To: Design group
Subject: Kick-off, electric quarter-turn lever actuator

Our customer hires out temporary boiler and fan skids to mills and power stations. It needs an electric actuator that works dampers and large quarter-turn valves through a lever and rod. Units are craned on and off, set up by strangers and run against seized dampers, so one must survive a jam and be repairable on site.

Volume is 150 a year. Works cost should stay under $9,000.

Needs:
- 3,400 N m at the output, 90 degrees in about 10 s, moving up to a quarter of the time.
- Supply 120 V single phase, 15 A; about 1,100 W at full load.
- 4 to 20 mA command and position signals; position held within 1 percent of stroke.
- The load stays put when power fails, with the damper pushing back.
- One person can move the full load by hand: under 100 N of turning force, a full stroke within ten minutes, and no injury if power returns.
- Adjustments are made with the unit live.
- Outdoors, 0 to 40 °C, rain and dust to IP54.

Fits:
- The skid has four 22 mm anchor holes on 195 by 200 mm.
- The rods have 1 inch rod ends and must travel 460 mm, measured straight between the end positions.
- Nothing may touch the skid at any lever position, including 5 degrees of overtravel at each end.
- Envelope with the lever anywhere in its travel: 1,600 long, 700 wide, 700 high.
- It travels as one piece, lifted at one point, at no more than 260 kg.

We have turning, milling, gear cutting, sheet metal, welding and assembly in house. Outside we can call on foundries, forges, moulders, extruders, heat treaters, platers, circuit-board assemblers and the usual catalogue suppliers.

**Design reasoning**

**What the rod and the jam ask for**

A 460 mm chord over 90 degrees needs a lever of 460 / (2 sin 45°) = 325 mm. At 3,400 N m the pin then carries 10.5 kN. The output power is 3,400 N m × 0.157 rad/s = 534 W. A seized damper must stall the drive without breaking it, so I limit the motor current. At 13 A the output can reach about 5,000 N m, and that is the second load case.

**Power decides the gearing**

Two worm stages would hold the load by themselves. At roughly 35 percent efficiency they would need about 1,500 W at the motor, well over the 1,100 W allowed. Helical and bevel gears at about 85 percent need 630 W. They run backwards, so a brake has to hold the load.

A 90 V, 0.75 kW, 1,750 rpm permanent-magnet motor gives 4.1 N m. Four stages of 121/13, 100/13, 35/10 and 53/12 make 1,107 to 1. The result is 4.1 × 1,107 × 0.85 = 3,860 N m, and 90 degrees in 9.5 s. The spring-applied brake on the motor shaft holds 8 N m, or 2.6 times the rated load before friction helps.

**Width decides the layout**

With parallel shafts only, the motor would lie along the output shaft. Adapter, motor and crank are 735 mm long, already over the 700 mm width. A bevel pair turns the motor to run lengthwise. The electrical box is 791 mm long, and in line it would break the length limit, so it stands alongside the reducer and the near end of the motor, bolted to the reducer. A separate wall box would break the one-piece rule.

**One case, with a window**

A case split through the bearing bores is easy to fill, but its halves must be dowelled and bored together. I use a one-piece iron casting with a 106 by 288 mm window in its end. The 220 mm output wheel goes in edge-on, and the shaft is pushed through it. The side walls are cored to 12 mm between the bosses to save mass.

**The final mesh and the output shaft**

The final pinion carries 3,400 × 12/53 = 770 N m, or 31.6 kN at its teeth. Over 56 mm of face that gives about 1,500 MPa of contact stress, too much for through-hardened steel. All gears are therefore case-hardened 16MnCr5.

The output shaft is 42CrMo4, 70 mm at its bearings. The pin load acts 165 mm outside the near bearing. Bending of 51 MPa and torsion of 51 MPa combine to about 100 MPa there. Pin and mesh together can load that bearing with about 42 kN. A ball bearing of this bore and width has a static rating near 31 kN, so the shaft runs in taper rollers.

The lever hub is shrunk on with 0.09 mm of interference. At 85 MPa over a 77 mm seat, less its two keyways, and friction of 0.12, the grip carries about 4,900 N m. Two keys back it up at stall. The lever is 38 mm S355 plate. The link pin sees 150 MPa in bending, with the rod 23 mm in front of the lever.

**Feet and floor clearance**

Bolted straight to the skid, the case would let the lever tip drop 27 mm below the skid's surface at full overtravel. Two 101.6 mm channels lift it to 75 mm clear, and the lever's highest point is then 629 mm.

The centre of mass lies about 178 mm from the output shaft toward the motor. Rails that ended 59 mm past the last anchor would leave it only about 8 mm inside the end of the base, and the unit could tip before it is bolted down. They run 150 mm further, which puts it 8 + 150 = 158 mm inside.

With the lever up, one foot sees about 21 kN: 14 from the overturning moment, 5 from the pin's sideways offset and 2 from direct load. The bolt sits 26 mm out from the web. Over 100 mm of bare 9.5 mm flange that is about 360 MPa, so gussets stand 34 mm either side of every foot bolt. Between them, a 6.35 mm flange would still come near yield at stall; 9.5 mm cuts the bending stress to (6.35 / 9.5)² = 45 percent of that.

**A crank that can't meet a live motor**

The crank slides in 20 mm against a spring. A cone on its spindle first opens a switch that drops the contactor and sets the brake. At 9 mm its slot meets the motor shaft's tongue, and from 14 mm the cone lifts the brake. The full load needs 3.6 N m, or 55 N on the 66 mm throw. A stroke takes 277 turns, seven minutes at 40 rpm. I leave out a catch: with the brake held off, the load could run back and spin the handle. Let go, the crank springs out and the brake sets.

**Supply, control and wiring**

Rectified mains gives 170 V for a transistor bridge. Motor and control supply take 900 + 50 W, leaving 150 W for losses. A damper that drives the motor feeds energy back, so a 47 ohm, 400 W resistor is switched across the bus at 203 V.

A potentiometer on the output shaft closes the position loop outside the gears, so their play doesn't enter the reading. Its 120 degree track, read with 10 bits, gives about 770 counts a stroke. Cams on the same shaft work two travel switches that cut the drive without the controller. Mains and bus terminals are finger-safe because the trimmers are set under power.

One flexible conduit takes seven wires to the motor's terminal box. A second takes four on to the brake and crank switch. In the box, brake, crank switch and thermostat part at a keyed plug; the motor's two leads and the earth are on screws.

**How 150 a year are made**

Case, gear housing and adapter are sand-cast iron, each with one core. Patterns are affordable at this volume, and the shapes carry draft and 3 mm of machining stock. The enclosure is 1.9 mm mild steel, laser-cut, folded and welded, with no press tools. Gaskets are laser-cut too.

The cost aim decides the bevel pair. Spiral teeth carry more, but need a special machine or supplier. Straight teeth can be milled in a dividing fixture, so I accept a contact stress of about 1,380 MPa, an estimate still to be tested. Bearings, seals, brake, armature, switches, contactor and conduit are bought.

**Building and mending it**

The case goes on its rails. The output and bevel wheels enter by the window, then come shafts, bearings and picked shims. The bevel pinion sits in its own cartridge, so a shim sets its depth. The gear housing, adapter and motor follow, then the enclosure, and last the lever, warmed to go on. On site, brushes come out from outside the motor, under screw caps. Two rear doors open the feedback unit and the amplifier.

**Check against the brief**

The model that follows still has no fixed stops for the lever; that holds up its release.

- Torque and time: met by calculation, 3,860 N m and 9.5 s; the 85 percent is to be tested.
- Supply of 15 A and 1,100 W: to be tested at rated load. Above that the drive briefly draws 20 A; unless the customer, still to be asked, allows it, the current limit must come down.
- Quarter-time duty: to be tested. The motor has no fins, and a 110 °C thermostat stops it.
- 4 to 20 mA signals: to be tested; the interface board, whose circuit isn't drawn, takes the command and sends the position.
- Position within 1 percent: to be tested; one count is 0.12 degree.
- Holding without power: met by calculation, 2.6 times the load.
- Hand drive: met by calculation at 55 N and seven minutes; the interlock against returning power is to be tested. It must also be held in with about 60 N, and the drive needs a reset afterwards.
- Live adjustment: to be tested; the mains and bus terminals are finger-safe.
- Surviving a jam: to be tested. The spinning rotor's energy adds to the 5,000 N m; that peak has to be worked out for gears, shafts and link pin before release.
- Site repair: met for brushes and boards, which come out without opening the gears. Not shown for the brake, the gears and the shrunk-on lever: a strip-down with site tools has to be tried.
- IP54: to be tested. Doors close on foam squeezed by a third.
- 0 to 40 °C: to be tested. There is no heater against condensation; whether the enclosure needs one has to be settled first.
- Anchors, rod end and stroke: met, with 22 mm holes on 195 by 200 mm, a 25.4 mm pin and 2 × 325 × sin 45° = 460 mm. A retaining ring keeps the rod end on its pin and comes with every unit, since a rod that slips off frees a loaded damper.
- Skid clearance: missed. The lever clears the skid by 75 mm to the end of its overtravel, but the hand crank can wind it on from there. Straight down, its tip reaches 353 mm below a shaft that stands 352 mm above the skid.
- Envelope: met, 1,425 by 630 by 629 mm.
- Mass: estimated at 237 kg, to be weighed.
- Single lift: to be tested. The eye is rated for 340 kg and sits over the estimated centre of mass; 70 mm nearer the output shaft, the unit would hang motor end low.
- Cost: not costed; parts and hours have to be added up against the $9,000. Castings, cut sheet and straight bevel teeth serve it.

Weak spots I can't leave: travel relies on switches, and a jam on the current limit. The hand crank bypasses those switches, so fixed stops must catch the lever just past its overtravel; their strength has to be worked out for stall plus the rotor's energy, and for a hard push on the crank, where 100 N already gives 3,400 × 100 / 55 = 6,200 N m. The rail flanges between their gussets need a load test at stall. The customer has yet to be asked whether the skid is flat and free under the last 150 mm of the rails.

design.py (build123d, millimetres) builds the pieces and their assembly, and ends with product, the parts list, where each made piece names the folder of its shop programs. Its other words: bodies: what moves as one, the first standing still; joins: how the copies of a body hold; joints: a tree, each at 0 in the pose drawn; holds_by: the pair that keeps a setting, or hand, or load; stops: copies that meet at the end of a range; couples: gears, screws, belts and cables; followers: pushed along until they touch; springs: their two ends; cables: drawn only; order: each copy with the way it comes from, and how far; show: about six seconds of the product at work; stands: false if it is held, hung or bolted down; mounted: what a wall, door or bench holds; yearly: how many are made in a year; spec: the ratings, loads, sizes and flows of such a product; drives: what moves each axis; tools: tool points with their payload. Part 1 of 5:

FILE: design.py
"""Electric quarter-turn lever actuator, 120 V, 3400 N m: DC motor with brake and hand crank, four-stage helical-bevel reducer, servo amplifier."""
import functools
import math
from collections import namedtuple

from build123d import *


# Turned pieces are rows of steps: (start, (diameter, end), (diameter, end), ...). Reducer pieces are measured from the output axis, motor pieces from the motor's face.
Gear = namedtuple("Gear", "module teeth shift helix backlash start end")
Key = namedtuple("Key", "width height length in_shaft in_hub")
Taper = namedtuple("Taper", "bore outer width cone cup")
Ring = namedtuple("Ring", "seat groove thick slot band lug hole gap")
Module = namedtuple("Module", "place size mouths")
PITCH = {3: 0.5, 4: 0.7, 5: 0.8, 6: 1, 8: 1.25, 10: 1.5, 12: 1.75, 20: 2.5}
EDGE = 0.5  # lead-in on turned corners
SMALL_THREAD, LID_THREAD, COVER_THREAD, SHIELD_THREAD, TIE_THREAD, CAP_THREAD, SHANK_THREAD, END_THREAD = 8, 10, 11, 12, 13, 16, 18, 24  # depths
TIGHT = 0.012  # interference of bearing and coupling seats: m5 on shafts, N7 in bores
RUN_OUT = 3  # pitches of tap drill under a blind thread
DRAFT = 1
STOCK = 3  # on machined faces of castings
SLOPE = math.tan(math.radians(DRAFT))
CORNER_GAP = 0.3
PRESSURE_ANGLE = 20
FINE_PITCH = 1.5  # oil plugs, breather and glands
NPT, NPT_PITCH = 21.3, 1.814  # 1/2 NPT conduit entries

# Base
RAIL_H, RAIL_W, RAIL_T = 101.6, 63.5, 9.525  # 4 x 2 1/2 x 3/8 inch channel: its web leaves room for a washer and a socket at the foot nuts
RAIL_X, RAIL_TOE = (-110, 336), 120  # the centre of mass lies at 178, well inside
RAIL_BACK = RAIL_TOE - RAIL_W
FOOT_X, FOOT_Y, ANCHOR_Y, FOOT_HOLE = (-68, 127), 92, 100, 22
GUSSET_T, GUSSET_OFFSET, RAIL_PLATE_T = 4.76, 34, 3.04

# Reducer case
SHAFT_HEIGHT = 250
OUT_Z = RAIL_H + SHAFT_HEIGHT
CASE_HALF, WAIST_HALF, FACE_HALF = 105, 70, 112
CASE_LEFT, CASE_RIGHT, CASE_TOP, CASE_DECK, CASE_BOTTOM = -126, 250, 126, 87, -238
LUG_X, LUG_GAP = -140, 74
FOOT_TOP, FOOT_HALF, FOOT_PADS = -212, 110, ((-105, -25), (80, 170))
SEAT_LENGTH, SEAT_HEIGHT, SEAT_HALF = 60, 22, 72  # milled seats of the foot bolts
RING_R, RING_CORNER, RING_THREAD, RING_RECESS, RECESS_DEPTH = 88, 16, 22, 130, 2
PINION_BOSS, RING_BLEND = 47, 6
FLANGE_X, FLANGE_BACK, FLANGE_BOLTS, FLANGE_CORNER, FLANGE_LOBE = 262, 241, (188, 224), 18, 100
FLANGE_PILOT, PILOT_DEPTH, WHEEL_WAY = 190, 5, 162
WINDOW_Y, WINDOW_Z, WINDOW_WALL = 53, (-188, 100), 21  # the wall keeps the cover threads out of the oil
ROOM_HALF, ROOM_WIDE, ROOM_FLOOR, WEB_X = 56, 93, -226, (150, 185)
CASE_WALL, BOSS_WALL, RING_ROOM = 12, 13, 77  # the side walls are cored out round the bearing bosses, and behind the face rings' threads
COVER_Y, COVER_Z, COVER_T, COVER_GASKET = 71, (-206, 118), 6.35, 1.5
COVER_SCREWS = [(y, z) for y in (-62, 62) for z in (-197, -120, -44, 32, 109)] + [(0, -197), (0, 109)]
GASKET_SQUEEZE = 0.85
EYE_X, EYE_Z, BREATHER_X = 178, 139, -86  # the eye stands over the centre of mass
EYE_BOSS = ((48, CASE_DECK - 2), (24, 112), (15, EYE_Z + STOCK))  # (radius, height): it flares into the deck
OIL_PLUGS, PLUG_SEAT = ((201, -143), (201, -214)), 19
OIL_LEVEL, PLUG_RING = -40, (12.2, 16, 1.5)  # the level plug in the cover keeps the middle shaft's bearings half under oil; DIN 7603 rings
CLAMP_LUG_X, CLAMP_LUG_Z = 215, -239.5  # where a lug for clamping is milled off the underside
DOWEL = (40, 108)  # from the flange's middle

# Gear train, 1107 to 1
OUTPUT_WHEEL, OUTPUT_PINION = Gear(4, 53, -0.4, -10, 0.2, -50, 6), Gear(4, 12, 0.4, 10, 0.2, -53, 25)
SECOND_WHEEL, SECOND_PINION = Gear(1.5, 100, -0.35, -15, 0.1, 203, 229), Gear(1.5, 13, 0.35, 15, 0.1, 201, 229.5)
FIRST_WHEEL, FIRST_PINION = Gear(1, 121, -0.35, 15, 0.08, 298, 314), Gear(1, 13, 0.35, -15, 0.08, 296.5, 314.5)
BEVEL_MODULE, BEVEL_TEETH, BEVEL_FACE, BEVEL_PRESSURE, BEVEL_SHIFT, BEVEL_ADDENDUM, BEVEL_BACKLASH = 5, (10, 35), 28, 22.5, 0.3, 0.9, 0.25  # 10.6 kN and 1380 MPa at rated torque
BEVEL_CROWN = 0.02  # off both ends of each flank; the pair is lapped together after hardening and marked, which isn't listed as a step
BEVEL_RUN = (0.62, 1.12)  # the gaps run out at these parts of the cone distance
OUTPUT_BEARING, PINION_BEARING, BEVEL_BEARING = Taper(70, 100, 20, 20, 16), Taper(35, 72, 24.25, 23, 19), Taper(30, 62, 17.25, 16, 14)  # 32914, 32207, 30206
MIDDLE_BEARING, FAST_BEARING, NEEDLE = (25, 52, 15), (20, 47, 14), (17, 25, 16)  # 6205, 6204, NK17/16
RING_100, RING_72, RING_62 = Ring(100, 103.5, 3, 3.15, 8.4, 9.2, 3.5, 12), Ring(72, 75, 2.5, 2.65, 6.4, 7.8, 3, 9.6), Ring(62, 65, 2, 2.15, 5.5, 7.3, 2.5, 8.1)  # DIN 472
RING_52, RING_47 = Ring(52, 55, 2, 2.15, 4.7, 6.7, 2.5, 7.6), Ring(47, 49.5, 1.75, 1.85, 4.4, 6.4, 2.5, 7.3)  # DIN 472
RING_20 = Ring(20, 19, 1.2, 1.3, 2.6, 4, 2, 3.6)  # DIN 471
LEVER_KEY, OUTPUT_KEY, BEVEL_KEY, SECOND_KEY = Key(20, 12, 70, 7.5, 4.9), Key(20, 12, 50, 7.5, 4.9), Key(12, 8, 32, 5, 3.3), Key(8, 7, 28, 4, 3.3)  # DIN 6885
LEVER_SEAT = LEVER_KEY._replace(length=100)  # two, open at the shaft's end, for square-ended keys that clock the lever and back up its shrink fit
SMALL_KEY, COUPLING_KEY = Key(6, 6, 16, 3.5, 2.8), Key(4.76, 4.76, 16, 2.7, 2.2)
SHIM, CARTRIDGE_SHIM = 1, 0.46  # picked at assembly: they set all three pairs of taper bearings to 0.03 of play, and both bevels' mounting distances
OUTPUT_BEARING_Y, PINION_BEARING_Y = 70, 62  # where the cones bear
OUTPUT_SEAL, INPUT_SEAL, FEEDBACK_SEAL, CAP_DEPTH = (70, 100, 10), (20, 35, 7), (12, 22, 7), 9
OUTPUT_SHAFT = (-249, (69.9, -118), (70 + TIGHT, -49), (72, 6), (84, OUTPUT_BEARING_Y), (70 + TIGHT, 114))
OUTPUT_SPACER = (-OUTPUT_BEARING_Y, (82, OUTPUT_WHEEL.start)), (-OUTPUT_BEARING_Y, (70.2, OUTPUT_WHEEL.start))
OUTPUT_BORE, BEVEL_BORE, SECOND_BORE, FIRST_BORE = 71.91, 39.93, 27.96, 19.97  # press fits that carry the rated torque without their keys
LEVER_SEAT_Y, OUTPUT_KEY_Y, BEVEL_KEY_Y, SECOND_KEY_X, FIRST_KEY_X, COUPLING_KEY_X = -219, -22, 43.5, 213, 303, 392.5
BEVEL_HUB, BEVEL_BACK = 62, 46
BEVEL_BEARING_X = (95, 197)  # where the cones bear
BEVEL_SHANK = (89, (36, BEVEL_BEARING_X[0]), (30 + TIGHT, 113), (29.8, 179), (30 + TIGHT, 196), (28, 228.5))
BEVEL_SPACER = tuple((BEVEL_BEARING_X[0] + BEVEL_BEARING.cone, (d, BEVEL_BEARING_X[1] - BEVEL_BEARING.cone - SHIM)) for d in (36, 30.2))
BEVEL_SHIM = (30.1, 42)  # DIN 988
CARTRIDGE = (96, (75, WEB_X[0] - 2), (75.96, WEB_X[1] + CARTRIDGE_SHIM), (112, 194)), (96, (BEVEL_BEARING.outer - TIGHT, 194))
CARTRIDGE_BORE, CARTRIDGE_BOLTS, WHEEL_WINDOW = 76, 48, 22  # the second wheel's windows pass a socket to the bolts, or a puller's legs
END_WASHER = (0, (40, 5)), (0, (11, 5))
MIDDLE_BEARING_X, INPUT_BEARING_X, INPUT_SEAL_X = 277, (328, 352), 370
NEEDLE_X, NEEDLE_BOSS, NECK_ROUND = (182, 198), 23, 2  # the second pinion runs between this bearing in the case's web and the one in the housing
INPUT_SPACER = tuple((INPUT_BEARING_X[0] + FAST_BEARING[2], (d, INPUT_BEARING_X[1])) for d in (26, 20.2))
WHEEL_HUB = 1.6  # times the bore
COUPLING_X, COUPLING_D, COUPLING_HUB, COUPLING_GAP, COUPLING_BORE = 383, 34.5, 19, 12.7, 15.875  # L070 jaw coupling
SEAL_BOSS_X = COUPLING_X - 3  # the cast face behind the input seal stands clear of the coupling's hub

# First-stage housing and motor adapter
HOUSING_FLANGE_X, HOUSING_LUG_X, HOUSING_FACE_X = 282, 318, 337
HOUSING_R, HOUSING_TOP_R, HOUSING_WALL = 107, 88, 13
HOUSING_BOLT_R, HOUSING_LUG, LUG_BLEND, HOUSING_PILOT = 119, 17, 30, 184
HOUSING_BOSS_X, HOUSING_BOSS, HOUSING_ROOM_X, PILOT_PLAY = (252, 296), 72, (276, 325), 0.03
BOLT_POCKET_X, BOLT_POCKET_Y, BOLT_POCKET_Z = (274, 317), 79, (-92, -17)
SPOT_FACE = 26
HOUSING_PLUG_X = 299
ADAPTER_FLANGE_X, ADAPTER_NECK_X, MOTOR_X = 353, 451, 467
ADAPTER_WAIST = ((71, ADAPTER_FLANGE_X - 2), (61, 405), (60, ADAPTER_NECK_X + 2))
ADAPTER_RIB, ADAPTER_RIB_T = ((103, ADAPTER_FLANGE_X - 2), (91, 405), (88, ADAPTER_NECK_X + 2)), 10
ADAPTER_BLEND, MOTOR_FLANGE, ADAPTER_NOSE_X, ADAPTER_NOSE, COUPLING_ROOM = 2.5, 178, 322, 66, 96
SCOOP, SCOOP_R, SCOOP_X = 70, 98, ADAPTER_NECK_X + 1  # milled seats of the motor bolts
C_PILOT, C_BOLT_R, C_BOLT, C_PITCH = 114.3, 74.6, 9.525, 1.588  # NEMA 56C face, 3/8-16 bolts

# Motor: 90 V, 0.75 kW, 1750 rpm, totally enclosed, for intermittent duty: a thermostat over its end winding stops the drive at 110 C
TUBE_D, TUBE_BORE, TUBE_S = 152.4, 133.35, (18, 303)
TUBE_SPIGOT, SHIELD_BOSS = 133.3, 11.5
MOTOR_BEARING_S, BRAKE_BORE = (7, 301), 19
REAR_SHIELD = (298, (TUBE_SPIGOT, TUBE_S[1]), (TUBE_D, 323), (121.9, 326)), (298, (FAST_BEARING[1] + TIGHT, 317.5), (36, 319), (24, 326))  # the rear bearing floats on a wave washer
WAVE_WASHER = (39, 46.5, 0.5, 2.8)  # bore, outside, thickness, height
MOTOR_SHAFT = (-52.3, (COUPLING_BORE + TIGHT, -1), (20 + TIGHT, 21), (28, 53), (25, MOTOR_BEARING_S[1]), (20 + TIGHT, 318), (BRAKE_BORE + TIGHT, 367))
CORE_S, CORE_D, SLOTS, COMMUTATOR_S, COMMUTATOR_D = (53, 203), 98.5, 16, (238, 270), 50
MAGNET_S, MAGNET_BORE, MAGNET_ARC = (48, 208), 100, 120
BRUSH, BRUSH_S, BRUSH_SPRING, BRUSH_PLATE, POLES = (17, 7, 17), 255, 10, (8, 17.5, 0.6), (45, 225)  # brushes and magnets lie at these angles
HOLDER_D, HOLDER_R, HOLDER_TAB, BRUSH_CAP = 24, (27.5, 75), 45, 20  # the brushes go in last, from outside, under flush caps
THERMOSTAT, THERMOSTAT_R = (20, 9, 5), 56  # on the end of the upper magnet
SIDE_SCREWS_S, SIDE_SCREWS_ANGLE = (25, 266, 318), 194
TIE_BOLTS, TIE_SEAT_S = (59, 2, 150), 313
BRAKE_S, BRAKE_D, BRAKE_L, BRAKE_FLANGE, BRAKE_BOLT_R = 326, 103, 49.8, 7, 45
BRAKE_KEY_S, MOTOR_KEY_S = 343, -42.8
PORT_ANGLE, PORT_S = 166, 365
BRAKE_HOUSING = (323, (134, 381), (127.9, 385)), (323, (122, 385))
REAR_COVER = (381, (134, 447)), (381, (128, 385.5), (122, 435), (43, 453.5), (28.5, 456.5), (22, 469.5))
COVER_FLOOR_S, COVER_EDGE, COVER_BOLTS = REAR_COVER[1][2][1], 2.5, (56.5, 3, 10)
COVER_BOSS, BUSH_S = (70, 30), REAR_COVER[1][3][1]  # carries the crank's outer bush
BOX_X, BOX_SIZE, BOX_FLAT, BOX_PAD, BOX_WALL, BOX_FLOOR, LID_T = 718, (102, 76, 58), 73, 3, 6, 7, 2.66
BOX_CORNER, BOX_SCREWS, BOX_LEAD_X, BOX_LEAD, LID_SCREWS, BOX_STRIP_X = 11, (-35, 12), -13, 18, (91, 65), 31
BOX_PORTS, BOX_PORT_Z = ((9, -1), (9, 1)), 36  # (along the motor, side)
BOX_EARTH, BOX_PAD_HALF = (-29, 12), 21.5
BOX_BOND = (41, 44)  # an earth screw outside, on the near wall
SOCKET_AT, SOCKET, SOCKET_HOLES, PLUG, PLUG_POLES = (-16, -19), (28, 12, 16), 35, (25.4, 8, 22), 5

# Hand crank. Pushed in, its cone forces the interlock switch open by 4 mm, which drops the contactor and sets the brake; its slot meets the motor shaft's
# It has no catch, since the gears run back: let go, 38 N of spring and 19 N from the cone's slope throw it out against 15 N of friction, and the brake sets.
CRANK_PUSH, SLOT_W, TONGUE_T, TONGUE_S, TONGUE_LEAD = 20, 6.4, 6, 355.5, 1  # both are hardened, and the tongue's chamfers throw the crank off a turning shaft
SPINDLE = (376, (15.96, 449), (26, 452), (15.96, 520))
SLOT_END = MOTOR_SHAFT[-1][1] + CRANK_PUSH
CONE, CONE_BORE = ((11, 408), (14, 412), (14, 428.5), (18.5, 438), (20.5, 447)), 20  # stands still on its bush while the crank turns
OUTER_BUSH, CONE_BUSH, GUIDE_BUSH = (22, 16, 28, 3), (CONE_BORE, 20, 24, 2), (20, 10, 24, 2)  # outside, length, flange, its thickness
RELEASE_S, RELEASE_TILT, RELEASE_T, RELEASE_FORK = 383, 8, 12.7, (5.2, 34)  # the fork's width, and its floor from the pivot
ROLLER, ROLLER_AT = (5, 16, 5), (22, 43)  # 625, from the pivot
YOKE_R, YOKE_S, YOKE_SEAT, YOKE_POSTS = (49.5, 52), (3, 13), 44, 40
SPINDLE_FLAT, FLAT_S = 7, (503, 515)
CRANK_S, CRANK_HUB, CRANK_NECK, CRANK_TIP, CRANK_THROW, CRANK_LEAN = (498, 520), 32, 19, 14, 66, 47
CRANK_BORE, CRANK_EDGE = 16, 1.5
HANDLE = (520.5, (22.225, 605)), (520.5, (14.5, 594.7), (17, 605))
HANDLE_SLEEVE = (CRANK_S[1], (14.287, 595)), (CRANK_S[1], (8.2, 595))
GUIDE_T, GUIDE_R, GUIDE_POSTS, GUIDE_POST, GUIDE_ANGLE = 4.76, 13.5, 28, 50, PORT_ANGLE + 90  # the two bushes span 92 mm
INTERLOCK_AT, SWITCH_BRACKET_T, SWITCH_BRACKET, SWITCH_FOOT, SWITCH_FOOT_SCREWS = (29, 394.7), 2.66, (20, 55), 18, (12, 10)
CRANK_SPRING = dict(wire=1.4, outer=19.5, active_coils=9, free_length=75, fitted_length=42)

# Lever
LEVER_LENGTH, LEVER_ANGLE, LEVER_Y, LEVER_HUB_R, LEVER_TIP_R = 325, 45, (-222, -183.9), 72, 28
TRAVEL, OVERTRAVEL = 90, 5
HUB_SHRINK = 0.09
LEVER_HUB = (OUTPUT_SHAFT[0], (124, LEVER_Y[0]), (111.9, -172)), (OUTPUT_SHAFT[0], (OUTPUT_SHAFT[1][0] - HUB_SHRINK, -172))
LEVER_BORE, CAP_T, CAP_BOLTS = 112, 12, (51, 3, 90)
LINK_PIN = (LEVER_Y[0] - 46, (25.39, LEVER_Y[0] - 1), (25.42, LEVER_Y[1] + 10))  # for a 1 inch rod end; it runs through the lever without a shoulder, and bears 150 MPa at rated torque
PIN_BORE, PIN_THREAD, PIN_RING_Y, LEVER_EDGE = 25.4, 20, LINK_PIN[0] + 6.5, 1.5
RING_PIN = Ring(25.4, 23.88, 1.07, 1.17, 3, 4.4, 2, 4)  # for a 1 inch shaft; it keeps the rod end on its pin
KEEPER, KEEPER_GROOVE, KEEPER_BOLTS = (24, 46, 4.76), (18, 5), (15, 26)  # a plate on the lever's back, in a groove of the pin

# Enclosure
SHEET = 1.9
ENCLOSURE_X, ENCLOSURE_Y, ENCLOSURE_Z = (-147, 644), (140, 329), (240, 573)
END_LIP, END_PLAY, END_POST, POST_HOLE = 20, 0.8, 6, 7.1
SEAL_T, SEAL_SET, SEAL_W, SEAL_LIP, SEAL_WASHER = 6, END_POST - SHEET, 14, 2, (5.3, 12, 1.5)  # closed-cell foam, squeezed by a third against posts
SEAM_X, SEAM_STRIP, SEAM_SCREWS = 625.5, (8, 325), (-46.5, 46.5)  # on the front, beside the lip of the right end cover
END_WINDOW, END_SCREWS = (118, 262), (146, 292)
DOORS, DOOR_Z = (((-126, 95), 25), ((107, 566), 14)), (245, 581)  # (from, to), stand-off
DOOR_WINDOW, DOOR_SCREW = 30, 20  # in from the door's edge
ENTRY, GLANDS, GLAND_D, GLAND_BORE, GLAND_INSERT = (593, 535), ((588, 168), (535, 270)), 25, 14, (-34, -18)
MOUNT_ANGLES, MOUNT_SPACER = (67.5, 112.5, 247.5, 292.5), tuple((FACE_HALF, (d, ENCLOSURE_Y[0])) for d in (24, 13))
BRACKET_T, BRACKET_TAB, BRACKET_TAB_Z, BRACKET_TOE, BRACKET_TOE_Z, BRACKET_SCREWS, BRACKET_BEND = 6.35, 62, (0, 40), -22, (-110, -91), (27, 49), 9
ELBOW_RISE, ELBOW_BEND, ELBOW_NUT, ELBOW_SOCKET, CONDUIT = 26, 13, (15, 34), 22, (21, 16)

# Feedback unit
WALL_Y = ENCLOSURE_Y[0] + SHEET
FEEDBACK_PILOT, PILOT_END, FEEDBACK_GASKET = 34, 146, (35, 80)  # the pilot centres the wall and the switches' plate on the shaft
FEEDBACK_HOUSING = ((FACE_HALF - RECESS_DEPTH, (RING_RECESS - 0.1, ENCLOSURE_Y[0] - SEAL_SET), (FEEDBACK_PILOT - 0.25, PILOT_END)),
                    (FACE_HALF - RECESS_DEPTH, (104, 130), (FEEDBACK_SEAL[1], PILOT_END)))
FEEDBACK_SHAFT = (99, (10.03, OUTPUT_SHAFT[-1][1]), (11.97, 170), (5.98, 181))
FEEDBACK_PLATE, FEEDBACK_T = (130, 196), 4.76
FEEDBACK_Y = WALL_Y + FEEDBACK_T
FEEDBACK_SEAT, FEEDBACK_BORE = (10, 17), 12  # in the output shaft, and in the cams
POT_POSTS, POT_POST, POT_BUSH, POT_PITCH = 45, 60, 9.525, 0.794  # 3/8-32 bush
POT_COUPLING, POT_COUPLING_Y, POT_SCREWS = (6, 16, 23), 171, (3.5, 19.5)  # a beam coupling keeps run-out off the potentiometer
CAM_R, CAM_LOBE, CAM_T, CAM_ARCS, CAM_PLAY, TRAVEL_PRESS = 22, 24.6, 7.94, (55, 65), 0.3, 2.5  # a lobe keeps its switch open for 110 degrees
SWITCH, SWITCH_HOLES, SWITCH_HINGE, SWITCH_ROLLER, SWITCH_TILT, SWITCH_SWING, SWITCH_PLUNGER = (27.8, 15.9, 10.3), ((-11.1, 5.15), (11.1, -5.15)), (-11.5, 8.2), (25, 3.6, 2.4), 6.89, 6.8, 6.3  # V3

# Amplifier. Places on the panel are as seen through the door.
PANEL, PANEL_HOLES, PANEL_HOLE, PANEL_AT, PANEL_BUSH, PANEL_T = (392, 268), (372, 248), 7.1, (336.5, 413), 12, 6.35
POWER_AT, POWER_BASE, POWER_BASE_T, POWER_FIXING, POWER_POSTS, POWER_POST = (66, 40), (213, 140), 6.35, (194, 90), (190, 116), 50
POWER_BOARD, POWER_HOLES, BOARD_T, BOARD_POST = (170, 124), (160, 114), 1.6, 10
GAP_PAD, GAP_PAD_AT = (66, 64), (-32, 25)  # leads the bridge's heat into the base and the panel
POWER_COVER_T, POWER_COVER_LEG, COVER_WAY = 1.52, 44, 7  # holes over the terminals' screws, and slots for their wires
LOGIC_BOARD, LOGIC_HOLES, LOGIC_PROPS = (132, 130), (122, 120), (2, -28)  # a further post stands in each side, by the terminals and keys
TERMINAL_PITCH, POWER_PITCH, TERMINAL_MOUTH = 5.08, 10.16, 4
POWER_TERMINALS = {"bus": (-75, -30), "motor": (-75, 25), "resistor": (76, -30)}  # on the boards, with their mouths toward the nearest edge
LOGIC_TERMINALS = {"supply": (-58, -14, 2, "-X"), "contactor": (-58, 4, 4, "-X"), "interlock": (-48, 57, 2, "+Y"), "brake": (-34, 57, 2, "+Y"), "resistor": (-20, 57, 2, "+Y"),
                   "feedback": (58, -13, 3, "+X"), "travel": (58, 7, 4, "+X"), "field": (32, -57, 8, "-Y")}
RIBBON_HEADERS = (74, 30), (56, 30)
# All that carries mains or the bus is finger-safe (IP2X), since the trimmers are set live: wires enter mouths (across, height) in the upper and lower ends
MAINS_BLOCK, FUSE_BASE = Module((-165, -100), (24, 36, 30), ((-6, 12), (6, 12), (6, 22))), Module((-171, -38), (24, 56, 45), ((0, 12), (0, 24)))
CONTACTOR = Module((-115, -50), (45, 77, 95), (*((8.5 * k, 45) for k in range(-2, 3)), (-12, 14), (12, 14)))  # three poles, a make and a break contact, the coil
LIMITER, RECTIFIER = Module((-56, -88), (24, 44, 36), ((0, 12),)), Module((-64, -32), (32, 32, 26), ((-8, 12), (8, 12)))
SUPPLY, SUPPLY_HOLES = Module((-128, 74), (82, 99, 30), tuple((10 * k, 12) for k in range(-2, 3))), 55
CAPACITOR = Module((5, -80), (64, 64, 121), tuple((x, 113) for x in (-18, -10, 10, 18)))
MOUTH, EAR, EAR_T, FUSE, FUSE_CAP = (4.5, 6), 6, 4, (10.3, 38), (35, (18, 45), (22, 57))
SIGNAL_STRIP, BOX_STRIP = (12, 9.5), (2, 11)  # poles, pitch
SIGNAL_STRIP_AT, EARTH_AT = (110, -92), ((-125, -116, -90), (-102, -116, -90), (-70, 50, -90))  # lugs: place and way
RESISTOR_AT, RESISTOR, RESISTOR_HOLES, RESISTOR_FOOT, RESISTOR_LEADS = (2, 250), (232, 60, 30), 250, 2, (-18, -8, 8, 18)  # under the roof, away from the boards
LUG_T, LOCK_WASHER = 0.8, (5.3, 10, 0.6)


# ---------------------------------------------------------------- Shapes that many pieces share
def at(x, y, z, way="+Z", spin=0):
    """A place whose Z points the given way. Its Y is up if that way is level, before the spin about Z."""
    z_dir, x_dir = {"+Z": ((0, 0, 1), (1, 0, 0)), "-Z": ((0, 0, -1), (1, 0, 0)), "+X": ((1, 0, 0), (0, 1, 0)), "-X": ((-1, 0, 0), (0, -1, 0)),
                    "+Y": ((0, 1, 0), (-1, 0, 0)), "-Y": ((0, -1, 0), (1, 0, 0))}[way]
    return Plane((x, y, z), x_dir, z_dir).location * Rot(0, 0, spin)


def polar(radius, angle):
    return radius * math.cos(math.radians(angle)), radius * math.sin(math.radians(angle))


def circle_of(radius, count, first=0):
    return [polar(radius, first + 360 * k / count) for k in range(count)]


def corners(width, height):
    return [(i * width / 2, j * height / 2) for i in (-1, 1) for j in (-1, 1)]


def contour(steps, edge=EDGE, inside=False):
    """(radius, z) along steps = (start, (diameter, end), ...), with every proud corner chamfered; a low step is all chamfer."""
    sign, points, start = -1 if inside else 1, [], steps[0]
    radii = [None, *(d / 2 for d, _ in steps[1:]), None]
    for k, (d, end) in enumerate(steps[1:], 1):
        rises = (edge if r is None else max(0, sign * (d / 2 - r)) for r in (radii[k - 1], radii[k + 1]))
        first, last = (rise if rise < 1.9 * edge else edge for rise in rises)
        points += [(d / 2 - sign * first, start), (d / 2, start + first), (d / 2, end - last), (d / 2 - sign * last, end)]
        start = end
    return [p for k, p in enumerate(points) if not k or math.dist(p, points[k - 1]) > 1e-6]


def half_section(outside, inside=None):
    """The sketch that a turned piece is revolved from, between two contours."""
    with BuildSketch(Plane.XZ) as section:
        with BuildLine():
            Polyline(*outside, *(inside[::-1] if inside else [(0, outside[-1][1]), (0, outside[0][1])]), close=True)
        make_face()
    return section.sketch


def stepped(outside, inside=None, edge=EDGE):
    return half_section(contour(outside, edge), inside and contour(inside, edge, True))


def rod(d, start, end, mode=Mode.ADD):
    """Adds or cuts a round along Z at the current locations."""
    with Locations((0, 0, (start + end) / 2)):
        Cylinder(d / 2, abs(end - start), mode=mode)


def block(x, y, z, mode=Mode.ADD):
    with Locations((sum(x) / 2, sum(y) / 2, sum(z) / 2)):
        Box(abs(x[1] - x[0]), abs(y[1] - y[0]), abs(z[1] - z[0]), mode=mode)


def ring(inner, outer, start, end):
    with BuildPart() as piece:
        revolve(stepped((start, (outer, end)), (start, (inner, end)), 0), Axis.Z)
    return piece.part


def groove(inner, outer, start, end):
    add(ring(inner, outer, start, end), mode=Mode.SUBTRACT)


def bores(places, d, depth):
    """What a drill takes out: holes that enter at each place, against its Z."""
    return [place * Solid.make_cylinder(d / 2, depth, Plane.XY.offset(-depth)) for place in places]


def threads(places, d, depth):
    """Blind threads that enter at each place, with the tap drill's run-out under them."""
    hole = Solid.revolve(stepped((-depth - RUN_OUT * PITCH[d], (round(d - PITCH[d], 1), -depth), (d, 0)), edge=0).face(), 360, Axis.Z)
    return [place * hole for place in places]


def mouths(places, d):
    """The lead-in chamfers of bores that enter at each place."""
    return [place * Solid.make_cone(d / 2 - 1, d / 2 + EDGE, 1 + EDGE, Plane.XY.offset(-1 - EDGE)) for place in places]


def cut(*tools):
    add([t for tool in tools for t in (tool if isinstance(tool, list) else [tool])], mode=Mode.SUBTRACT)


def drilled(places, d, depth):
    cut(bores(places, d, depth))


def tapped(places, d, depth):
    cut(threads(places, d, depth))


def slice_off(x, y, z):
    return Solid.make_box(*(abs(b - a) for a, b in (x, y, z)), Plane((min(x), min(y), min(z))))


def key_seat(key, d, middle):
    """A round-ended keyway in the +X side of a shaft."""
    with BuildSketch(Plane.YZ.offset(d / 2 - key.in_shaft)) as slot:
        with Locations((0, middle)):
            SlotOverall(key.length, key.width, rotation=90)
    cut(Solid.extrude(slot.sketch.face(), (key.height, 0, 0)))


def key_slot(key, bore, start, end):
    block((0, bore / 2 + key.in_hub), (-key.width / 2, key.width / 2), (start, end), Mode.SUBTRACT)


def hull(circles, plane=Plane.XY):
    """The outline that wraps circles (x, y, radius), which are given counterclockwise."""
    normals = []
    for (x0, y0, r0), (x1, y1, r1) in zip(circles, circles[1:] + circles[:1]):
        normals.append(math.degrees(math.atan2(y1 - y0, x1 - x0) - math.acos((r0 - r1) / math.hypot(x1 - x0, y1 - y0))))
    on = lambda c, angle: tuple(a + b for a, b in zip(c, polar(c[2], angle)))
    with BuildSketch(plane) as outline:
        with BuildLine():
            for k, c in enumerate(circles):
                before, after = normals[k - 1], normals[k]
                ThreePointArc(on(c, before), on(c, before + (after - before) % 360 / 2), on(c, after))
                Line(on(c, after), on(circles[(k + 1) % len(circles)], after))
        make_face()
    return outline.sketch


def rounded(points, plane=Plane.XY):
    """A polygon of (x, y, corner radius)."""
    with BuildSketch(plane) as outline:
        with BuildLine():
            Polyline(*[p[:2] for p in points], close=True)
        make_face()
        for x, y, r in points:
            if r:
                fillet(outline.vertices().sort_by_distance((x, y, 0))[0], r)
    return outline.sketch


def panel(x, y, radius, plane=Plane.XY):
    return rounded([(x[0], y[0], radius), (x[1], y[0], radius), (x[1], y[1], radius), (x[0], y[1], radius)], plane)


def flange(place, length, height, t, wider=0, radius=None):
    """A sheet flange that folds up toward Z at place: the bend starts there, runs along Y and turns out toward X."""
    inner = radius or t
    outer = inner + t
    with BuildSketch(Plane(place * Plane.XZ.location)) as bend:
        with Locations((0, outer)):
            Circle(outer)
            Circle(inner, mode=Mode.SUBTRACT)
        Rectangle(outer, outer, align=(Align.MIN, Align.MIN), mode=Mode.INTERSECT)
    extrude(bend.sketch, length / 2, both=True)
    with Locations(place):
        block((inner, outer), (-length / 2 - wider, length / 2 + wider), (outer, height))


def pan(width, height, depth, t, sides=4):
    """A sheet tray on z = 0 with two or four flanges; sizes are outside."""
    flat = width - 4 * t * (sides == 4), height - 4 * t
    block((-flat[0] / 2, flat[0] / 2), (-flat[1] / 2, flat[1] / 2), (0, t))
    for k in (1, 3, 0, 2)[:sides]:
        flange(Rot(0, 0, 90 * k) * Pos(flat[k % 2] / 2, 0, 0), flat[1 - k % 2], depth, t, (t - CORNER_GAP) * (sides == 4))


def pitch_radius(gear):
    return gear.module * gear.teeth / 2 / math.cos(math.radians(gear.helix))


def tip_diameter(gear):
    return 2 * (pitch_radius(gear) + gear.module * (1 + gear.shift))


def twist(gear):
    """Degrees that the teeth wind for each millimetre along Z."""
    return math.degrees(math.tan(math.radians(gear.helix)) / pitch_radius(gear))


def involute(angle):
    return math.tan(angle) - angle


def toothed(gear):
    """The helical teeth as a solid; a tooth stands on +X where they start."""
    r, pressure = pitch_radius(gear), math.atan(math.tan(math.radians(PRESSURE_ANGLE)) / math.cos(math.radians(gear.helix)))
    base, tip = r * math.cos(pressure), tip_diameter(gear) / 2
    root, pitch = tip - 2.25 * gear.module, 360 / gear.teeth
    half = (math.pi / 2 + 2 * gear.shift * math.tan(math.radians(PRESSURE_ANGLE))) / gear.teeth - gear.backlash / 2 / r + involute(pressure)
    low = max(base, root)
    flank = [(q, math.degrees(half - involute(math.acos(min(1, base / q))))) for q in (low + (tip - low) * s for s in (0, 0.12, 0.35, 0.65, 1))]
    foot, edges = flank[0][1], []
    for middle in (pitch * k for k in range(gear.teeth)):
        spot = lambda q, a: Vector(*polar(q, middle + a), gear.start)
        for side in (-1, 1):
            edges.append(Edge.make_spline([spot(q, side * a) for q, a in flank]))
            if low > root:
                edges.append(Edge.make_line(spot(root, side * foot), spot(low, side * foot)))
        edges.append(Edge.make_three_point_arc(spot(tip, -flank[-1][1]), spot(tip, 0), spot(tip, flank[-1][1])))
        edges.append(Edge.make_three_point_arc(spot(root, foot), spot(root, pitch / 2), spot(root, pitch - foot)))
    width = gear.end - gear.start
    return Solid.extrude_linear_with_rotation(Face(Wire(edges)), (0, 0, gear.start), (0, 0, width), twist(gear) * width)


def in_mesh(gear, spin, mate, toward):
    """The spin that sets the mate's teeth in the gear's gaps; toward is the way from the gear's axis to the mate's."""
    ahead = (toward - spin - twist(gear) * (mate.start - gear.start)) * gear.teeth / 360
    return (toward + 180 - (0.5 - ahead) * 360 / mate.teeth) % (360 / mate.teeth)


# ---------------------------------------------------------------- What follows from the gears
PINION_Z = -pitch_radius(OUTPUT_WHEEL) - pitch_radius(OUTPUT_PINION)
MIDDLE_Z = PINION_Z + pitch_radius(SECOND_WHEEL) + pitch_radius(SECOND_PINION)
FIRST_CENTRES = pitch_radius(FIRST_WHEEL) + pitch_radius(FIRST_PINION)
MOTOR_Z = MIDDLE_Z - FIRST_CENTRES
CONE_DISTANCE = BEVEL_MODULE * math.hypot(*BEVEL_TEETH) / 2
BEVEL_TOE = 1 - BEVEL_FACE / CONE_DISTANCE
PINION_SHAFT = (-88, (35 + TIGHT, -PINION_BEARING_Y), (41.5, OUTPUT_PINION.start), (tip_diameter(OUTPUT_PINION), OUTPUT_PINION.end), (40, PINION_BEARING_Y - 0.5), (35 + TIGHT, 88))
MIDDLE_SHAFT = (NEEDLE_X[0] - 1, (NEEDLE[0] - 0.01, SECOND_PINION.start), (tip_diameter(SECOND_PINION), SECOND_PINION.end), (17.2, 244.5), (31, MIDDLE_BEARING_X), (25 + TIGHT, 291.5), (20, 318))
INPUT_SHAFT = (FIRST_PINION.start, (tip_diameter(FIRST_PINION), FIRST_PINION.end), (11.5, 326), (26, INPUT_BEARING_X[0]), (20 + TIGHT, COUPLING_X), (COUPLING_BORE + TIGHT, COUPLING_X + COUPLING_HUB))
MIDDLE_RING_X, INPUT_RING_X = FIRST_WHEEL.end, INPUT_BEARING_X[1] + FAST_BEARING[2]
OUTPUT_RING_Y = OUTPUT_BEARING_Y + OUTPUT_BEARING.width + SHIM
PINION_RING_Y = PINION_BEARING_Y + PINION_BEARING.width + SHIM
CUP_X = BEVEL_BEARING_X[0] + BEVEL_BEARING.width, BEVEL_BEARING_X[1] - BEVEL_BEARING.width
CARTRIDGE_GROOVES = [(x, x + RING_62.slot) for x in (CUP_X[0] + RING_62.thick - RING_62.slot, CUP_X[1] - RING_62.thick)]
RING_HOLES = circle_of(RING_R, 8, 22.5)
HOUSING_BOLTS, MOTOR_BOLTS = circle_of(HOUSING_BOLT_R, 4, 45), circle_of(C_BOLT_R, 4, 45)
SHIELD_THREADS = circle_of(BRAKE_BOLT_R, 3, PORT_ANGLE) + circle_of(*COVER_BOLTS)
BOX_Z = BOX_FLAT + BOX_PAD * GASKET_SQUEEZE


def bevel_point(which, across, height):
    """A place on the back cone of the pinion (0) or wheel (1): across the tooth, and above the pitch cone. The apex is the origin."""
    cone = math.atan2(BEVEL_TEETH[which], BEVEL_TEETH[1 - which])
    return Vector(CONE_DISTANCE * math.sin(cone) + height * math.cos(cone), across, CONE_DISTANCE * math.cos(cone) - height * math.sin(cone))


def bevel_addendum(which):
    return BEVEL_MODULE * (BEVEL_ADDENDUM + BEVEL_SHIFT * (1 - 2 * which))


def bevel_gap(which, part=1):
    """One tooth gap about +X, at that part of the cone distance: two involute flanks and a round root."""
    r = CONE_DISTANCE * BEVEL_TEETH[which] / BEVEL_TEETH[1 - which]
    pressure, tip = math.radians(BEVEL_PRESSURE), r + bevel_addendum(which) + 0.6
    base, low = r * math.cos(pressure), r - bevel_addendum(1 - which) - 0.4
    half = (BEVEL_MODULE * (math.pi / 2 - 2 * BEVEL_SHIFT * (1 - 2 * which) * math.tan(pressure)) + BEVEL_BACKLASH) / 2 / r - involute(pressure)
    flank = []
    for q in (low + (tip - low) * s for s in (0, 0.14, 0.3, 0.5, 0.75, 1)):
        turn = half + involute(math.acos(min(1, base / q)))
        flank.append((q * math.sin(turn), q * math.cos(turn) - r))
    lean = math.atan2(flank[1][0] - flank[0][0], flank[1][1] - flank[0][1])
    root = flank[0][1] - flank[0][0] * (1 - math.sin(lean)) / math.cos(lean)
    sides = [[bevel_point(which, side * u, v) * part for u, v in flank] for side in (1, -1)]
    crown = bevel_point(which, 0, flank[-1][1] + 3) * part
    return [Edge.make_spline(sides[0]), Edge.make_three_point_arc(sides[0][0], bevel_point(which, 0, root) * part, sides[1][0]), Edge.make_spline(sides[1]),
            Edge.make_line(sides[1][-1], crown), Edge.make_line(crown, sides[0][-1])]


def cut_bevel_gaps(which):
    gap = Solid.make_loft([Wire(bevel_gap(which, part)) for part in BEVEL_RUN], ruled=True)
    with PolarLocations(0, BEVEL_TEETH[which]):
        add(gap, mode=Mode.SUBTRACT)


def bevel_blank(which):
    """The outside and the bore that the teeth are cut in."""
    tip = bevel_point(which, 0, bevel_addendum(which))
    toe, back = tip * BEVEL_TOE, bevel_point(which, 0, -8 - 2 * which)
    if not which:
        return [(toe.X - 1, toe.Z), (toe.X, toe.Z + 0.01), (tip.X, tip.Z), (tip.X, tip.Z + 1.2), (BEVEL_SHANK[1][0] / 2, BEVEL_SHANK[0]), *contour(BEVEL_SHANK)[2:]], None
    outside = [(toe.X, toe.Z), (tip.X, tip.Z), (tip.X, tip.Z + 1), (back.X, back.Z), (back.X, BEVEL_BACK - 10), (back.X - 10, BEVEL_BACK),
               (BEVEL_HUB / 2, BEVEL_BACK), (BEVEL_HUB / 2, PINION_BEARING_Y - 1), (BEVEL_HUB / 2 - 1, PINION_BEARING_Y)]
    return outside, [(toe.X - 0.6, toe.Z), (toe.X - 3.5, OUTPUT_PINION.end), *contour((OUTPUT_PINION.end, (BEVEL_BORE, PINION_BEARING_Y)), inside=True)]


# ---------------------------------------------------------------- Base
def make_rail():
    """The near one. Its back lies on z = 0, with Y up."""
    with BuildPart() as rail:
        with BuildSketch(Plane.YZ.offset(RAIL_X[0])):
            Rectangle(RAIL_H, RAIL_W, align=(Align.CENTER, Align.MIN))
            with Locations((0, RAIL_T)):
                Rectangle(RAIL_H - 2 * RAIL_T, RAIL_W, align=(Align.CENTER, Align.MIN), mode=Mode.SUBTRACT)
        extrude(amount=size(RAIL_X))
        for x in FOOT_X:
            drilled([at(x, RAIL_H / 2, FOOT_Y - RAIL_BACK, "+Y"), at(x, -RAIL_H / 2, ANCHOR_Y - RAIL_BACK, "-Y")], FOOT_HOLE, RAIL_T)
    return rail.part


def make_far_rail():
    with BuildPart() as rail:
        add(make_rail())
        mirror(about=Plane.YZ, mode=Mode.REPLACE)
    return rail.part


def make_gusset():
    with BuildPart() as gusset:
        extrude(rounded([(0, 0, 0), (GUSSET[0], 0, 0), (*GUSSET, 0), (0, GUSSET[1], 0)]), GUSSET_T)
    return gusset.part


def make_rail_plate():
    with BuildPart() as plate:
        Box(FOOT_SPAN - 2 * GUSSET_OFFSET - GUSSET_T, GUSSET[1], RAIL_PLATE_T, align=(Align.CENTER, Align.CENTER, Align.MIN))
    return plate.part


# ---------------------------------------------------------------- Reducer case
def drafted(x, z, half, radius=0):
    """The near half of a block, from the parting y = 0, with draft; x and z are its sizes at the outer face."""
    grow = half * SLOPE
    return Solid.extrude_taper(panel((x[0] - grow, x[1] + grow), (z[0] - grow, z[1] + grow), radius, Plane.XZ).face(), (0, -half, 0), DRAFT)


def both_sides(half):
    return half.fuse(half.mirror(Plane.XZ)).clean()


def pocket(mouth, floor, z, depth):
    """A drafted hollow in the case's near side."""
    with BuildPart() as hollow:
        loft([panel(mouth, (z[0] - 1, z[1] + 1), 7, Plane.XZ.offset(FACE_HALF)), panel(floor, z, 6, Plane.XZ.offset(depth))], ruled=True)
        fillet(hollow.faces().sort_by(Axis.Y)[-1].edges(), 3)
    return hollow.part


def flange_outline(plane):
    """The face between the case and the first-stage housing, about the second pinion's axis."""
    (u, v), r = [s / 2 for s in FLANGE_BOLTS], FLANGE_CORNER
    return hull([(u, v, r), (0, v + 2, r), (-u, v, r), (-u, -v, r), (0, PINION_Z - MIDDLE_Z, FLANGE_LOBE), (u, -v, r)], plane)


def blend(corner):
    """The cove round the face ring's foot on the near side; corner is the ring's corner radius there."""
    turns = (0, 30, 60, 80)
    with BuildPart() as cove:
        loft([hull([(*p, corner + RING_BLEND * (1 - math.sin(math.radians(a))) - 0.2) for p in RING_HOLES], Plane.XZ.offset(CASE_HALF - 0.1 + RING_BLEND * (1 - math.cos(math.radians(a))))) for a in turns])
    return cove.part


@functools.cache
def case_casting():
    """The case as it is moulded, parted on y = 0."""
    left = CASE_LEFT - STOCK
    side = rounded([(LUG_X - 1, CASE_TOP - 9, 8), (left + 6, CASE_TOP + 2, 20), (32, CASE_TOP + 2, 170), (128, CASE_DECK + 1, 110), (CASE_RIGHT, CASE_DECK + 1, 8), (CASE_RIGHT + 2, CASE_BOTTOM - 2, 16),
                    (left + 6, CASE_BOTTOM - 2, 10), (LUG_X - 7, -200, 10), (LUG_X - 7, -135, 8), (left - 2, -115, 12), (left - 2, 50, 12), (LUG_X - 1, 68, 8)][::-1], Plane.XZ)
    octagon = hull([(*p, RING_CORNER + 2) for p in RING_HOLES], Plane.XZ)
    with BuildPart() as half:
        extrude(side, CASE_HALF, dir=(0, -1, 0), taper=DRAFT)
        fillet(half.faces().sort_by(Axis.Y)[0].edges(), 5)
        add(blend(RING_CORNER + 2 - CASE_HALF * SLOPE))
        add(drafted((FOOT_PADS[0][0], FOOT_PADS[1][1]), (CASE_BOTTOM - 2, FOOT_TOP + 2), FOOT_HALF, 3))
        for pad in FOOT_PADS:
            add(drafted(pad, (-SHAFT_HEIGHT - STOCK, FOOT_TOP), FOOT_HALF - 0.5, 3))
        add(pocket((-101, 0), (-99, -44), (FOOT_TOP + 3, 200), WAIST_HALF), mode=Mode.SUBTRACT)
        add(pocket((77, 172), (94, 169), (FOOT_TOP + 3, -69), WAIST_HALF - 2), mode=Mode.SUBTRACT)
        add(drafted((FOOT_PADS[0][0], -RING_R), (-38, 38), CASE_HALF))  # bridges the slit beside the ring
        extrude(octagon, FACE_HALF + STOCK, dir=(0, -1, 0), taper=DRAFT)
        extrude(hull([(0, PINION_Z, PINION_BOSS + 2), (0, -40, PINION_BOSS + 8)], Plane.XZ), FACE_HALF + STOCK, dir=(0, -1, 0), taper=DRAFT)
        add(drafted((FLANGE_BACK, FLANGE_X + STOCK), (-300, 200), FACE_HALF + 5) & Solid.extrude(flange_outline(Plane.YZ).face(), (300, 0, 0)).moved(Pos(0, 0, MIDDLE_Z)))
    with BuildPart() as casting:
        add(both_sides(half.part))
        revolve(arc_section(EYE_BOSS, Plane.XZ.shift_origin((EYE_X, 0, 0))), Axis((EYE_X, 0, 0), (0, 0, 1)))
    return casting.part


def ring_hollow():
    with BuildSketch(Plane.XZ) as hollow:
        Circle(RING_R - 1)
        Circle(RING_100.seat / 2 + BOSS_WALL, mode=Mode.SUBTRACT)
        with Locations((0, PINION_Z)):
            Circle(RING_72.seat / 2 + BOSS_WALL + 6, mode=Mode.SUBTRACT)
        fillet(hollow.vertices().filter_by(lambda v: v.Y < -20 or v.Z < -20), 4)
    return hollow.sketch


def wall_hollows(top, deck):
    """Above the foot's pocket, and between it and the final pinion's boss."""
    left, right, roof = CASE_WALL, 77 - CASE_WALL, -69 + CASE_WALL
    with BuildSketch() as hollows:
        add(rounded([(left, FOOT_TOP + CASE_WALL, 0), (right, FOOT_TOP + CASE_WALL, 0), (right, roof, 0), (140, roof, 0), (140, deck - 1, 0), (116, deck - 1, 0), (left, top - 1, 0)]))
        Circle(RING_R + BOSS_WALL, mode=Mode.SUBTRACT)
        add(hull([(0, PINION_Z, RING_72.seat / 2 + BOSS_WALL), (0, -40, RING_72.seat / 2 + BOSS_WALL + 1)]), mode=Mode.SUBTRACT)
        add(panel((0, 62), (0, top), 0), mode=Mode.SUBTRACT)
        fillet([v for v in hollows.vertices() if abs(v.Y - PINION_Z) > 2], 3)
    return [Plane.XZ * face for face in hollows.faces()]


def side_room(outline, half):
    with BuildPart() as room:
        extrude(outline, half, both=True)
        fillet(room.faces().filter_by(Plane.XZ).edges(), 2.5)
    return room.part

@functools.cache
def case_core():
    """The oil room with its prints."""
    left, top, deck = CASE_LEFT + WINDOW_WALL, CASE_TOP - 11, CASE_DECK - 11
    with BuildPart() as core:
        extrude(rounded([(left, ROOM_FLOOR, 14), (WEB_X[0], ROOM_FLOOR, 10), (WEB_X[0], -66, 10), (200, -66, 10), (200, deck, 10), (122, deck, 100), (30, top, 150), (left, top, 10)], Plane.XZ), ROOM_HALF, both=True)
        fillet(core.faces().filter_by(Plane.XZ).edges(), 6)
        with BuildPart() as wide:
            extrude(rounded([(WEB_X[1] + STOCK, ROOM_FLOOR, 9), (231, ROOM_FLOOR, 9), (231, deck + 0.5, 9), (118, deck + 0.5, 9), (118, -56, 9), (WEB_X[1] + STOCK, -56, 9)], Plane.XZ), ROOM_WIDE, both=True)
            fillet(wide.faces().filter_by(Plane.XZ).edges(), 6)
        add([side_room(ring_hollow(), RING_ROOM), *(side_room(outline, ROOM_WIDE - 0.5) for outline in wall_hollows(top, deck))])
        extrude(hull([(0, MIDDLE_Z, NEEDLE_BOSS), (0, MIDDLE_Z - 2 * NEEDLE_BOSS, NEEDLE_BOSS + 16)], Plane.YZ.offset(WEB_X[1] - 12)), 12 + STOCK, mode=Mode.SUBTRACT)
        extrude(hull([(0, MIDDLE_Z, NEEDLE_BOSS - 1), (0, MIDDLE_Z - 4, NEEDLE_BOSS - 1)], Plane.YZ.offset(WEB_X[1])), NEEDLE_X[1] + STOCK - WEB_X[1], mode=Mode.SUBTRACT)
        extrude(panel((-WINDOW_Y, WINDOW_Y), WINDOW_Z, 12, Plane.YZ.offset(LUG_X - 50)), 100)
        extrude(panel((-20, 20), (ROOM_FLOOR + 1, ROOM_FLOOR + 24), 9, Plane.YZ.offset(WEB_X[0] - 15)), 70)  # lets the oil through the web
        for z, d, start in ((MIDDLE_Z, FLANGE_PILOT - 2 * STOCK - 4, 222), (PINION_Z, WHEEL_WAY, 222), (PINION_Z, CARTRIDGE_BORE - 2 * STOCK, WEB_X[0] - 10)):
            with Locations(at(0, 0, z, "+X")):
                rod(d, start, FLANGE_X + 50)
        for z, d in ((0, OUTPUT_BEARING.outer), (PINION_Z, PINION_BEARING.outer)):
            with Locations(at(0, 0, z, "+Y")):
                rod(d - 2 * STOCK, -FACE_HALF - 35, FACE_HALF + 35)
    return core.part


def make_case():
    sides = ((-1, "-Y"), (1, "+Y"))
    dowel, web = [at(FLANGE_X, DOWEL[0], MIDDLE_Z + DOWEL[1], "+X")], at(WEB_X[1], 0, PINION_Z, "+X")
    needle = at(NEEDLE_X[1], 0, MIDDLE_Z, "+X")
    with BuildPart() as case:
        add(case_casting())
        cut(case_core())
        # machined faces: feet, cover face, input face, the eye's boss, both face rings and the foot bolts' seats
        cut(slice_off((-200, 300), (-150, 150), (-300, -SHAFT_HEIGHT)), slice_off((-200, CASE_LEFT), (-LUG_GAP, LUG_GAP), (-245, 200)), slice_off((FLANGE_X, 300), (-150, 150), (-245, 200)),
            slice_off((CLAMP_LUG_X - 31.5, CLAMP_LUG_X + 31.5), (-70, 70), (-300, CLAMP_LUG_Z)), slice_off((EYE_X - 30, EYE_X + 30), (-30, 30), (EYE_Z, 200)), [slice_off((-120, 120), (side * FACE_HALF, side * 150), (-195, 120)) for side, _ in sides],
            [Solid.extrude(foot_seat(x, side).face(), (0, side * 60, 0)) for x in FOOT_X for side, _ in sides])
        # bearing bores, pilots and spot faces
        cut([bore for z, clip in ((0, RING_100), (PINION_Z, RING_72)) for bore in bores([at(0, FACE_HALF, z, "+Y")], clip.seat - TIGHT, 2 * FACE_HALF)],
            bores([at(FLANGE_X, 0, MIDDLE_Z, "+X")], FLANGE_PILOT, PILOT_DEPTH + 1), bores([web * Pos(0, 0, 10)], CARTRIDGE[0][-1][0] + 4, 10),
            bores([at(x, -CASE_HALF - 1, z, "-Y") for x, z in OIL_PLUGS], PLUG_SEAT, 4), bores([at(BREATHER_X, 0, CASE_TOP + 5)], PLUG_SEAT, 5), bores(dowel, 7.7, 17))
        cut(bores([at(0, side * FACE_HALF, 0, way) for side, way in sides], RING_RECESS, RECESS_DEPTH), bores([web], CARTRIDGE_BORE, size(WEB_X) + 2), bores(dowel, 8, 14),
            [slot for z, clip, y in ((0, RING_100, OUTPUT_RING_Y), (PINION_Z, RING_72, PINION_RING_Y)) for slot in bores([at(0, side * (y + clip.thick), z, way) for side, way in sides], clip.groove, clip.slot)])
        cut(mouths([at(0, side * (FACE_HALF - RECESS_DEPTH), 0, way) for side, way in sides], RING_100.seat), mouths([at(0, side * FACE_HALF, PINION_Z, way) for side, way in sides], RING_72.seat),
            mouths([web], CARTRIDGE_BORE), mouths([at(FLANGE_X, 0, MIDDLE_Z, "+X")], FLANGE_PILOT))
        cut(bores([needle * Pos(0, 0, STOCK + 1)], 2 * NEEDLE_BOSS + 22, STOCK + 1), bores([needle], NEEDLE[1] - TIGHT, NEEDLE[2]), bores([needle], NEEDLE[1] - 1, NEEDLE_X[1] - WEB_X[1] + 14), mouths([needle], NEEDLE[1]))
        # holes and threads
        cut(bores([at(x, y, -SHAFT_HEIGHT, "-Z") for x in FOOT_X for y in (-FOOT_Y, FOOT_Y)], FOOT_HOLE, SHAFT_HEIGHT + FOOT_TOP + 2),
            threads([at(x, side * FACE_HALF, z, way) for x, z in RING_HOLES for side, way in sides], 12, RING_THREAD),
            threads([at(CASE_LEFT, y, z, "-X") for y, z in COVER_SCREWS], 6, COVER_THREAD),
            threads([at(FLANGE_X, y, MIDDLE_Z + z, "+X") for y, z in corners(*FLANGE_BOLTS)], 12, RING_THREAD),
            threads([web * Pos(*p) for p in circle_of(CARTRIDGE_BOLTS, 4, 45)], 8, SHANK_THREAD), threads([at(EYE_X, 0, EYE_Z)], 12, END_THREAD),
            bores([at(x, -CASE_HALF, z, "-Y") for x, z in OIL_PLUGS], 12, CASE_HALF - ROOM_WIDE + 6), bores([at(BREATHER_X, 0, CASE_TOP)], 12, 16))
    return case.part


def foot_seat(x, side):
    return panel((x - SEAT_LENGTH / 2, x + SEAT_LENGTH / 2), (FOOT_TOP, FOOT_TOP + SEAT_HEIGHT), 8, Plane.XZ.offset(-side * SEAT_HALF))


def make_case_cover(t=COVER_T):
    with BuildPart() as cover:
        extrude(panel((-COVER_Y, COVER_Y), COVER_Z, 9), t)
        drilled([at(y, z, t) for y, z in COVER_SCREWS], 6.6, t)
        drilled([at(0, OIL_LEVEL + 6, t)], 12, t)
    return cover.part


def make_cover_gasket():
    with BuildPart() as gasket:
        add(make_case_cover(COVER_GASKET))
        extrude(panel((-WINDOW_Y, WINDOW_Y), WINDOW_Z, 12), COVER_GASKET, mode=Mode.SUBTRACT)
    return gasket.part


# ---------------------------------------------------------------- Shafts and wheels but for the output shaft
def make_sleeve(sizes):
    with BuildPart() as sleeve:
        revolve(stepped(*sizes), Axis.Z)
    return sleeve.part


def make_output_shaft():
    with BuildPart() as shaft:
        revolve(stepped(OUTPUT_SHAFT, edge=1), Axis.Z)
        with PolarLocations(0, 2):
            key_seat(LEVER_SEAT, OUTPUT_SHAFT[1][0], LEVER_SEAT_Y)
        key_seat(OUTPUT_KEY, OUTPUT_SHAFT[3][0], OUTPUT_KEY_Y)
        tapped([at(0, 0, OUTPUT_SHAFT[0], "-Z")], 12, END_THREAD)
        drilled([at(0, 0, OUTPUT_SHAFT[-1][1])], *FEEDBACK_SEAT)
        drilled([at(0, 0, OUTPUT_SHAFT[-1][1])], 9.7, FEEDBACK_SEAT[1] + 2)
    return shaft.part


def wheel_blank(gear, bore, hub_from):
    hub = [(round(WHEEL_HUB * bore), gear.start)] if hub_from < gear.start else []
    return (hub_from, *hub, (tip_diameter(gear), gear.end)), (hub_from, (bore, gear.end))


def wheel(gear, bore, key, hub_from):
    with BuildPart() as piece:
        add(toothed(gear))
        if hub_from < gear.start:
            rod(round(WHEEL_HUB * bore), hub_from, gear.start)
        revolve(half_section(contour((hub_from, (bore, gear.end)), inside=True)), Axis.Z, mode=Mode.SUBTRACT)
        key_slot(key, bore, hub_from, gear.end)
    return piece.part


def make_output_wheel():
    return wheel(OUTPUT_WHEEL, OUTPUT_BORE, OUTPUT_KEY, OUTPUT_WHEEL.start)


def make_second_wheel():
    with BuildPart() as piece:
        add(wheel(SECOND_WHEEL, SECOND_BORE, SECOND_KEY, BEVEL_BEARING_X[1]))
        drilled([at(*p, SECOND_WHEEL.end) for p in circle_of(CARTRIDGE_BOLTS, 4, 45)], WHEEL_WINDOW, SECOND_WHEEL.end - SECOND_WHEEL.start)
    return piece.part


def make_first_wheel():
    return wheel(FIRST_WHEEL, FIRST_BORE, SMALL_KEY, MIDDLE_BEARING_X + MIDDLE_BEARING[2])


def pinion_on(steps, gear):
    """Adds a shaft with a pinion cut on it."""
    revolve(stepped(steps), Axis.Z)
    rod(2 * tip_diameter(gear), gear.start, gear.end, Mode.SUBTRACT)
    add(toothed(gear))


def make_pinion_shaft():
    with BuildPart() as shaft:
        pinion_on(PINION_SHAFT, OUTPUT_PINION)
        key_seat(BEVEL_KEY, PINION_SHAFT[4][0], BEVEL_KEY_Y)
    return shaft.part


def make_middle_shaft():
    with BuildPart() as shaft:
        pinion_on(MIDDLE_SHAFT, SECOND_PINION)
        neck, shoulder = MIDDLE_SHAFT[3]
        fillet(shaft.edges().filter_by(GeomType.CIRCLE).filter_by(lambda e: abs(e.radius - neck / 2) < 0.01 and abs(e.arc_center.Z - shoulder) < 0.01), NECK_ROUND)
        key_seat(SMALL_KEY, MIDDLE_SHAFT[-1][0], FIRST_KEY_X)
        groove(RING_20.groove, 30, MIDDLE_RING_X, MIDDLE_RING_X + RING_20.slot)
    return shaft.part


def make_input_shaft():
    with BuildPart() as shaft:
        pinion_on(INPUT_SHAFT, FIRST_PINION)
        key_seat(COUPLING_KEY, COUPLING_BORE, COUPLING_KEY_X)
        groove(RING_20.groove, 30, INPUT_RING_X, INPUT_RING_X + RING_20.slot)
    return shaft.part


def make_bevel_wheel():
    with BuildPart() as piece:
        revolve(half_section(*bevel_blank(1)), Axis.Z)
        cut_bevel_gaps(1)
        key_slot(BEVEL_KEY, BEVEL_BORE, OUTPUT_PINION.end, PINION_BEARING_Y)
    return piece.part


def make_bevel_pinion():
    with BuildPart() as shaft:
        revolve(half_section(*bevel_blank(0)), Axis.Z)
        cut_bevel_gaps(0)
        key_seat(SECOND_KEY, BEVEL_SHANK[-1][0], SECOND_KEY_X)
        tapped([at(0, 0, BEVEL_SHANK[-1][1])], 10, SHANK_THREAD)
    return shaft.part


def make_cartridge():
    with BuildPart() as cartridge:
        revolve(stepped(*CARTRIDGE), Axis.Z)
        for start, end in CARTRIDGE_GROOVES:
            rod(RING_62.groove, start, end, Mode.SUBTRACT)
        drilled([at(*p, CARTRIDGE[0][-1][1]) for p in circle_of(CARTRIDGE_BOLTS, 4, 45)], 9, CARTRIDGE[0][-1][1] - WEB_X[1])
    return cartridge.part
